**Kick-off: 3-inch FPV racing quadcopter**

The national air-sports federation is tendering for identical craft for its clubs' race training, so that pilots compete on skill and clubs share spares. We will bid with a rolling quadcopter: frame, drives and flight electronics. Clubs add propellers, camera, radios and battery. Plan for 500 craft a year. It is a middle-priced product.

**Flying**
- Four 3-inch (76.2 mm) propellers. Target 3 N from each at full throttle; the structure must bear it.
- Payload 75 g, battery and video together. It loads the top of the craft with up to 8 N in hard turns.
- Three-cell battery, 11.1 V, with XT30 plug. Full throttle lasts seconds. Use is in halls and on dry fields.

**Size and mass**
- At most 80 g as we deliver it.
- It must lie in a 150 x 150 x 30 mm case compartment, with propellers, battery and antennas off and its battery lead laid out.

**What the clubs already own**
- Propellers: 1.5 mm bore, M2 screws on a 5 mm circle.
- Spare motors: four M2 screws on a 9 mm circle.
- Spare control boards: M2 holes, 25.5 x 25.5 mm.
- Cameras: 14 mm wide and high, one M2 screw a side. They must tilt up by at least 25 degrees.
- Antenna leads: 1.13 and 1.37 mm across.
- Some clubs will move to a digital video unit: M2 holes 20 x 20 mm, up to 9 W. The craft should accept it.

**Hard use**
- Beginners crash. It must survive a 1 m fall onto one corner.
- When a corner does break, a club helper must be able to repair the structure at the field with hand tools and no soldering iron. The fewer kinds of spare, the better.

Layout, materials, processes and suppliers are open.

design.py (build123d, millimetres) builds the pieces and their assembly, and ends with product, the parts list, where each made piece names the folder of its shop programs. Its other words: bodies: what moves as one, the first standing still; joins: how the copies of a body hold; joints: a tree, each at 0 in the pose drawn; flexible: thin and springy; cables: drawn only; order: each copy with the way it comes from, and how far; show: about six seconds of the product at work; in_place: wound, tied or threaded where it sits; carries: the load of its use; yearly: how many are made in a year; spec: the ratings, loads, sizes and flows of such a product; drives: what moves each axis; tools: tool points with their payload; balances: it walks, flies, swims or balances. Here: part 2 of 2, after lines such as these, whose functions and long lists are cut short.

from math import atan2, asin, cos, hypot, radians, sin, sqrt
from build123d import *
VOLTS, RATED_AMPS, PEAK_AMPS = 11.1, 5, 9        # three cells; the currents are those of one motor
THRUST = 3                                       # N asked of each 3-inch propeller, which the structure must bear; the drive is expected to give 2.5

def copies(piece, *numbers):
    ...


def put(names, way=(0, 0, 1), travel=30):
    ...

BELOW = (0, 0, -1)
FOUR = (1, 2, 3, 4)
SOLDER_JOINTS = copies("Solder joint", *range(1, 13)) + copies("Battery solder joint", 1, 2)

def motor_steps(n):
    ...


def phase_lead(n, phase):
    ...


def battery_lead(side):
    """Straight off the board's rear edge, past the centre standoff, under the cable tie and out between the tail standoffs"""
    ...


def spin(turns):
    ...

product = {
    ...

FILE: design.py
    # VBAT   11.1 V, 20 A steady and 37 A peak: three-cell battery, XT30 plug with its capacitor, two 18 AWG leads, the board's supply holes;
    # +5V    2 A from a step-down converter on VBAT, straight to the pads of analogue video transmitter (1 A), camera (0.2 A) and receiver (0.1 A)
    # +4V6   0.1 A through a diode each from +5V and from the USB socket, for the flight controller's regulator alone
    # +3V3   0.1 A each from two regulators: one on +4V6 for flight controller and gyro, one on +5V for the four speed controllers,
    #        which so run only while their gate drivers have the battery
    # GND    the return: two planes and a fill on four more layers, then the shunt; a TVS array at the USB socket clamps its data lines to it
    # Motors: each has three 26 AWG leads along its arm, 5 A steady and 9 A peak, and its own bridge of six N-channel MOSFETs with a
    #        push-pull gate driver, which keeps 200 ns between the two switches of a leg and brakes the rotor by complementary switching.
    # Sensors: gyro, battery divider and current shunt are on the board; each rotor's angle is read from the back-EMF on its leads.
    # As is usual on such craft, there is no fuse, brake or stop button: the radio disarms the bridges, and pulling the plug isolates them.
    # The propellers' wash cools motors and board; the peak current lasts for seconds, and the board cuts off a motor that stalls.
    "cables": [*(phase_lead(n, phase) for n in range(4) for phase in range(3)), battery_lead(1), battery_lead(-1)],
    # Every steel screw takes medium threadlocker, and the nylon nuts squeeze the dampers, drawn as fitted, by a tenth
    "order": [
        {"group": "deck", "steps": [{"put": ["Tail plate-1"]}, put(copies("Press nut", *range(1, 7)))]},
        {"put": ["Nose plate-1"]}, put(copies("Arm", 1, 4)), put(copies("Arm", 2, 3)), put(["@deck"]),
        put(copies("Board screw", *FOUR), BELOW), put(copies("Rear arm screw", 1, 2), BELOW),
        put(copies("Deck standoff", 1, 2, 3, 4, 5)), put(copies("Front arm screw", 1, 2), BELOW), put(copies("Plate screw", 10, 11, 12), BELOW),
        put(copies("Nose standoff", 1, 2)), put(copies("Plate screw", 8, 9), BELOW),
        *(step for n in FOUR for step in motor_steps(n)),
        {"group": "board", "steps": [{"put": ["Control board-1"]}, put(copies("Damper", *FOUR), BELOW, 10)]},
        put(["@board"]), put(copies("Board nut", *FOUR)),
        # The leads are laid round the standoffs in the open frame, and soldered from above.
        put(SOLDER_JOINTS),
        {"put": copies("Tape band", *FOUR), "in_place": "wound"},
        put(["Battery plug-1"]), put(["Capacitor-1"]), put(["Plug sleeve-1"], (0, -1, 0), 12),
        {"put": ["Cable tie-1"], "in_place": "tied"},
        put(["Camera mount-1", "Antenna mount-1"]), put(["Top plate-1"]), put(copies("Plate screw", *range(1, 8)))],
    "show": [{"move": spin(turns), "seconds": 1.2, "steady": True} for turns in ((1, 1, 1, 1), (4, 4, 4, 4), (8, 6, 8, 6), (10, 8, 12, 10), (14, 10, 14, 14))],
    "spec": {"grams": 77, "volts": VOLTS,
             "mates": [["Top plate-1", "holes 20"], ["Tail plate-1", "holes 25.5"], ["Arm-1", "PCD 9"], ["Bell cap-1", "PCD 5"]],
             "loads": [{"on": f"Motor base-{n}", "newtons": THRUST, "way": [0, 0, 1]} for n in FOUR]},
}
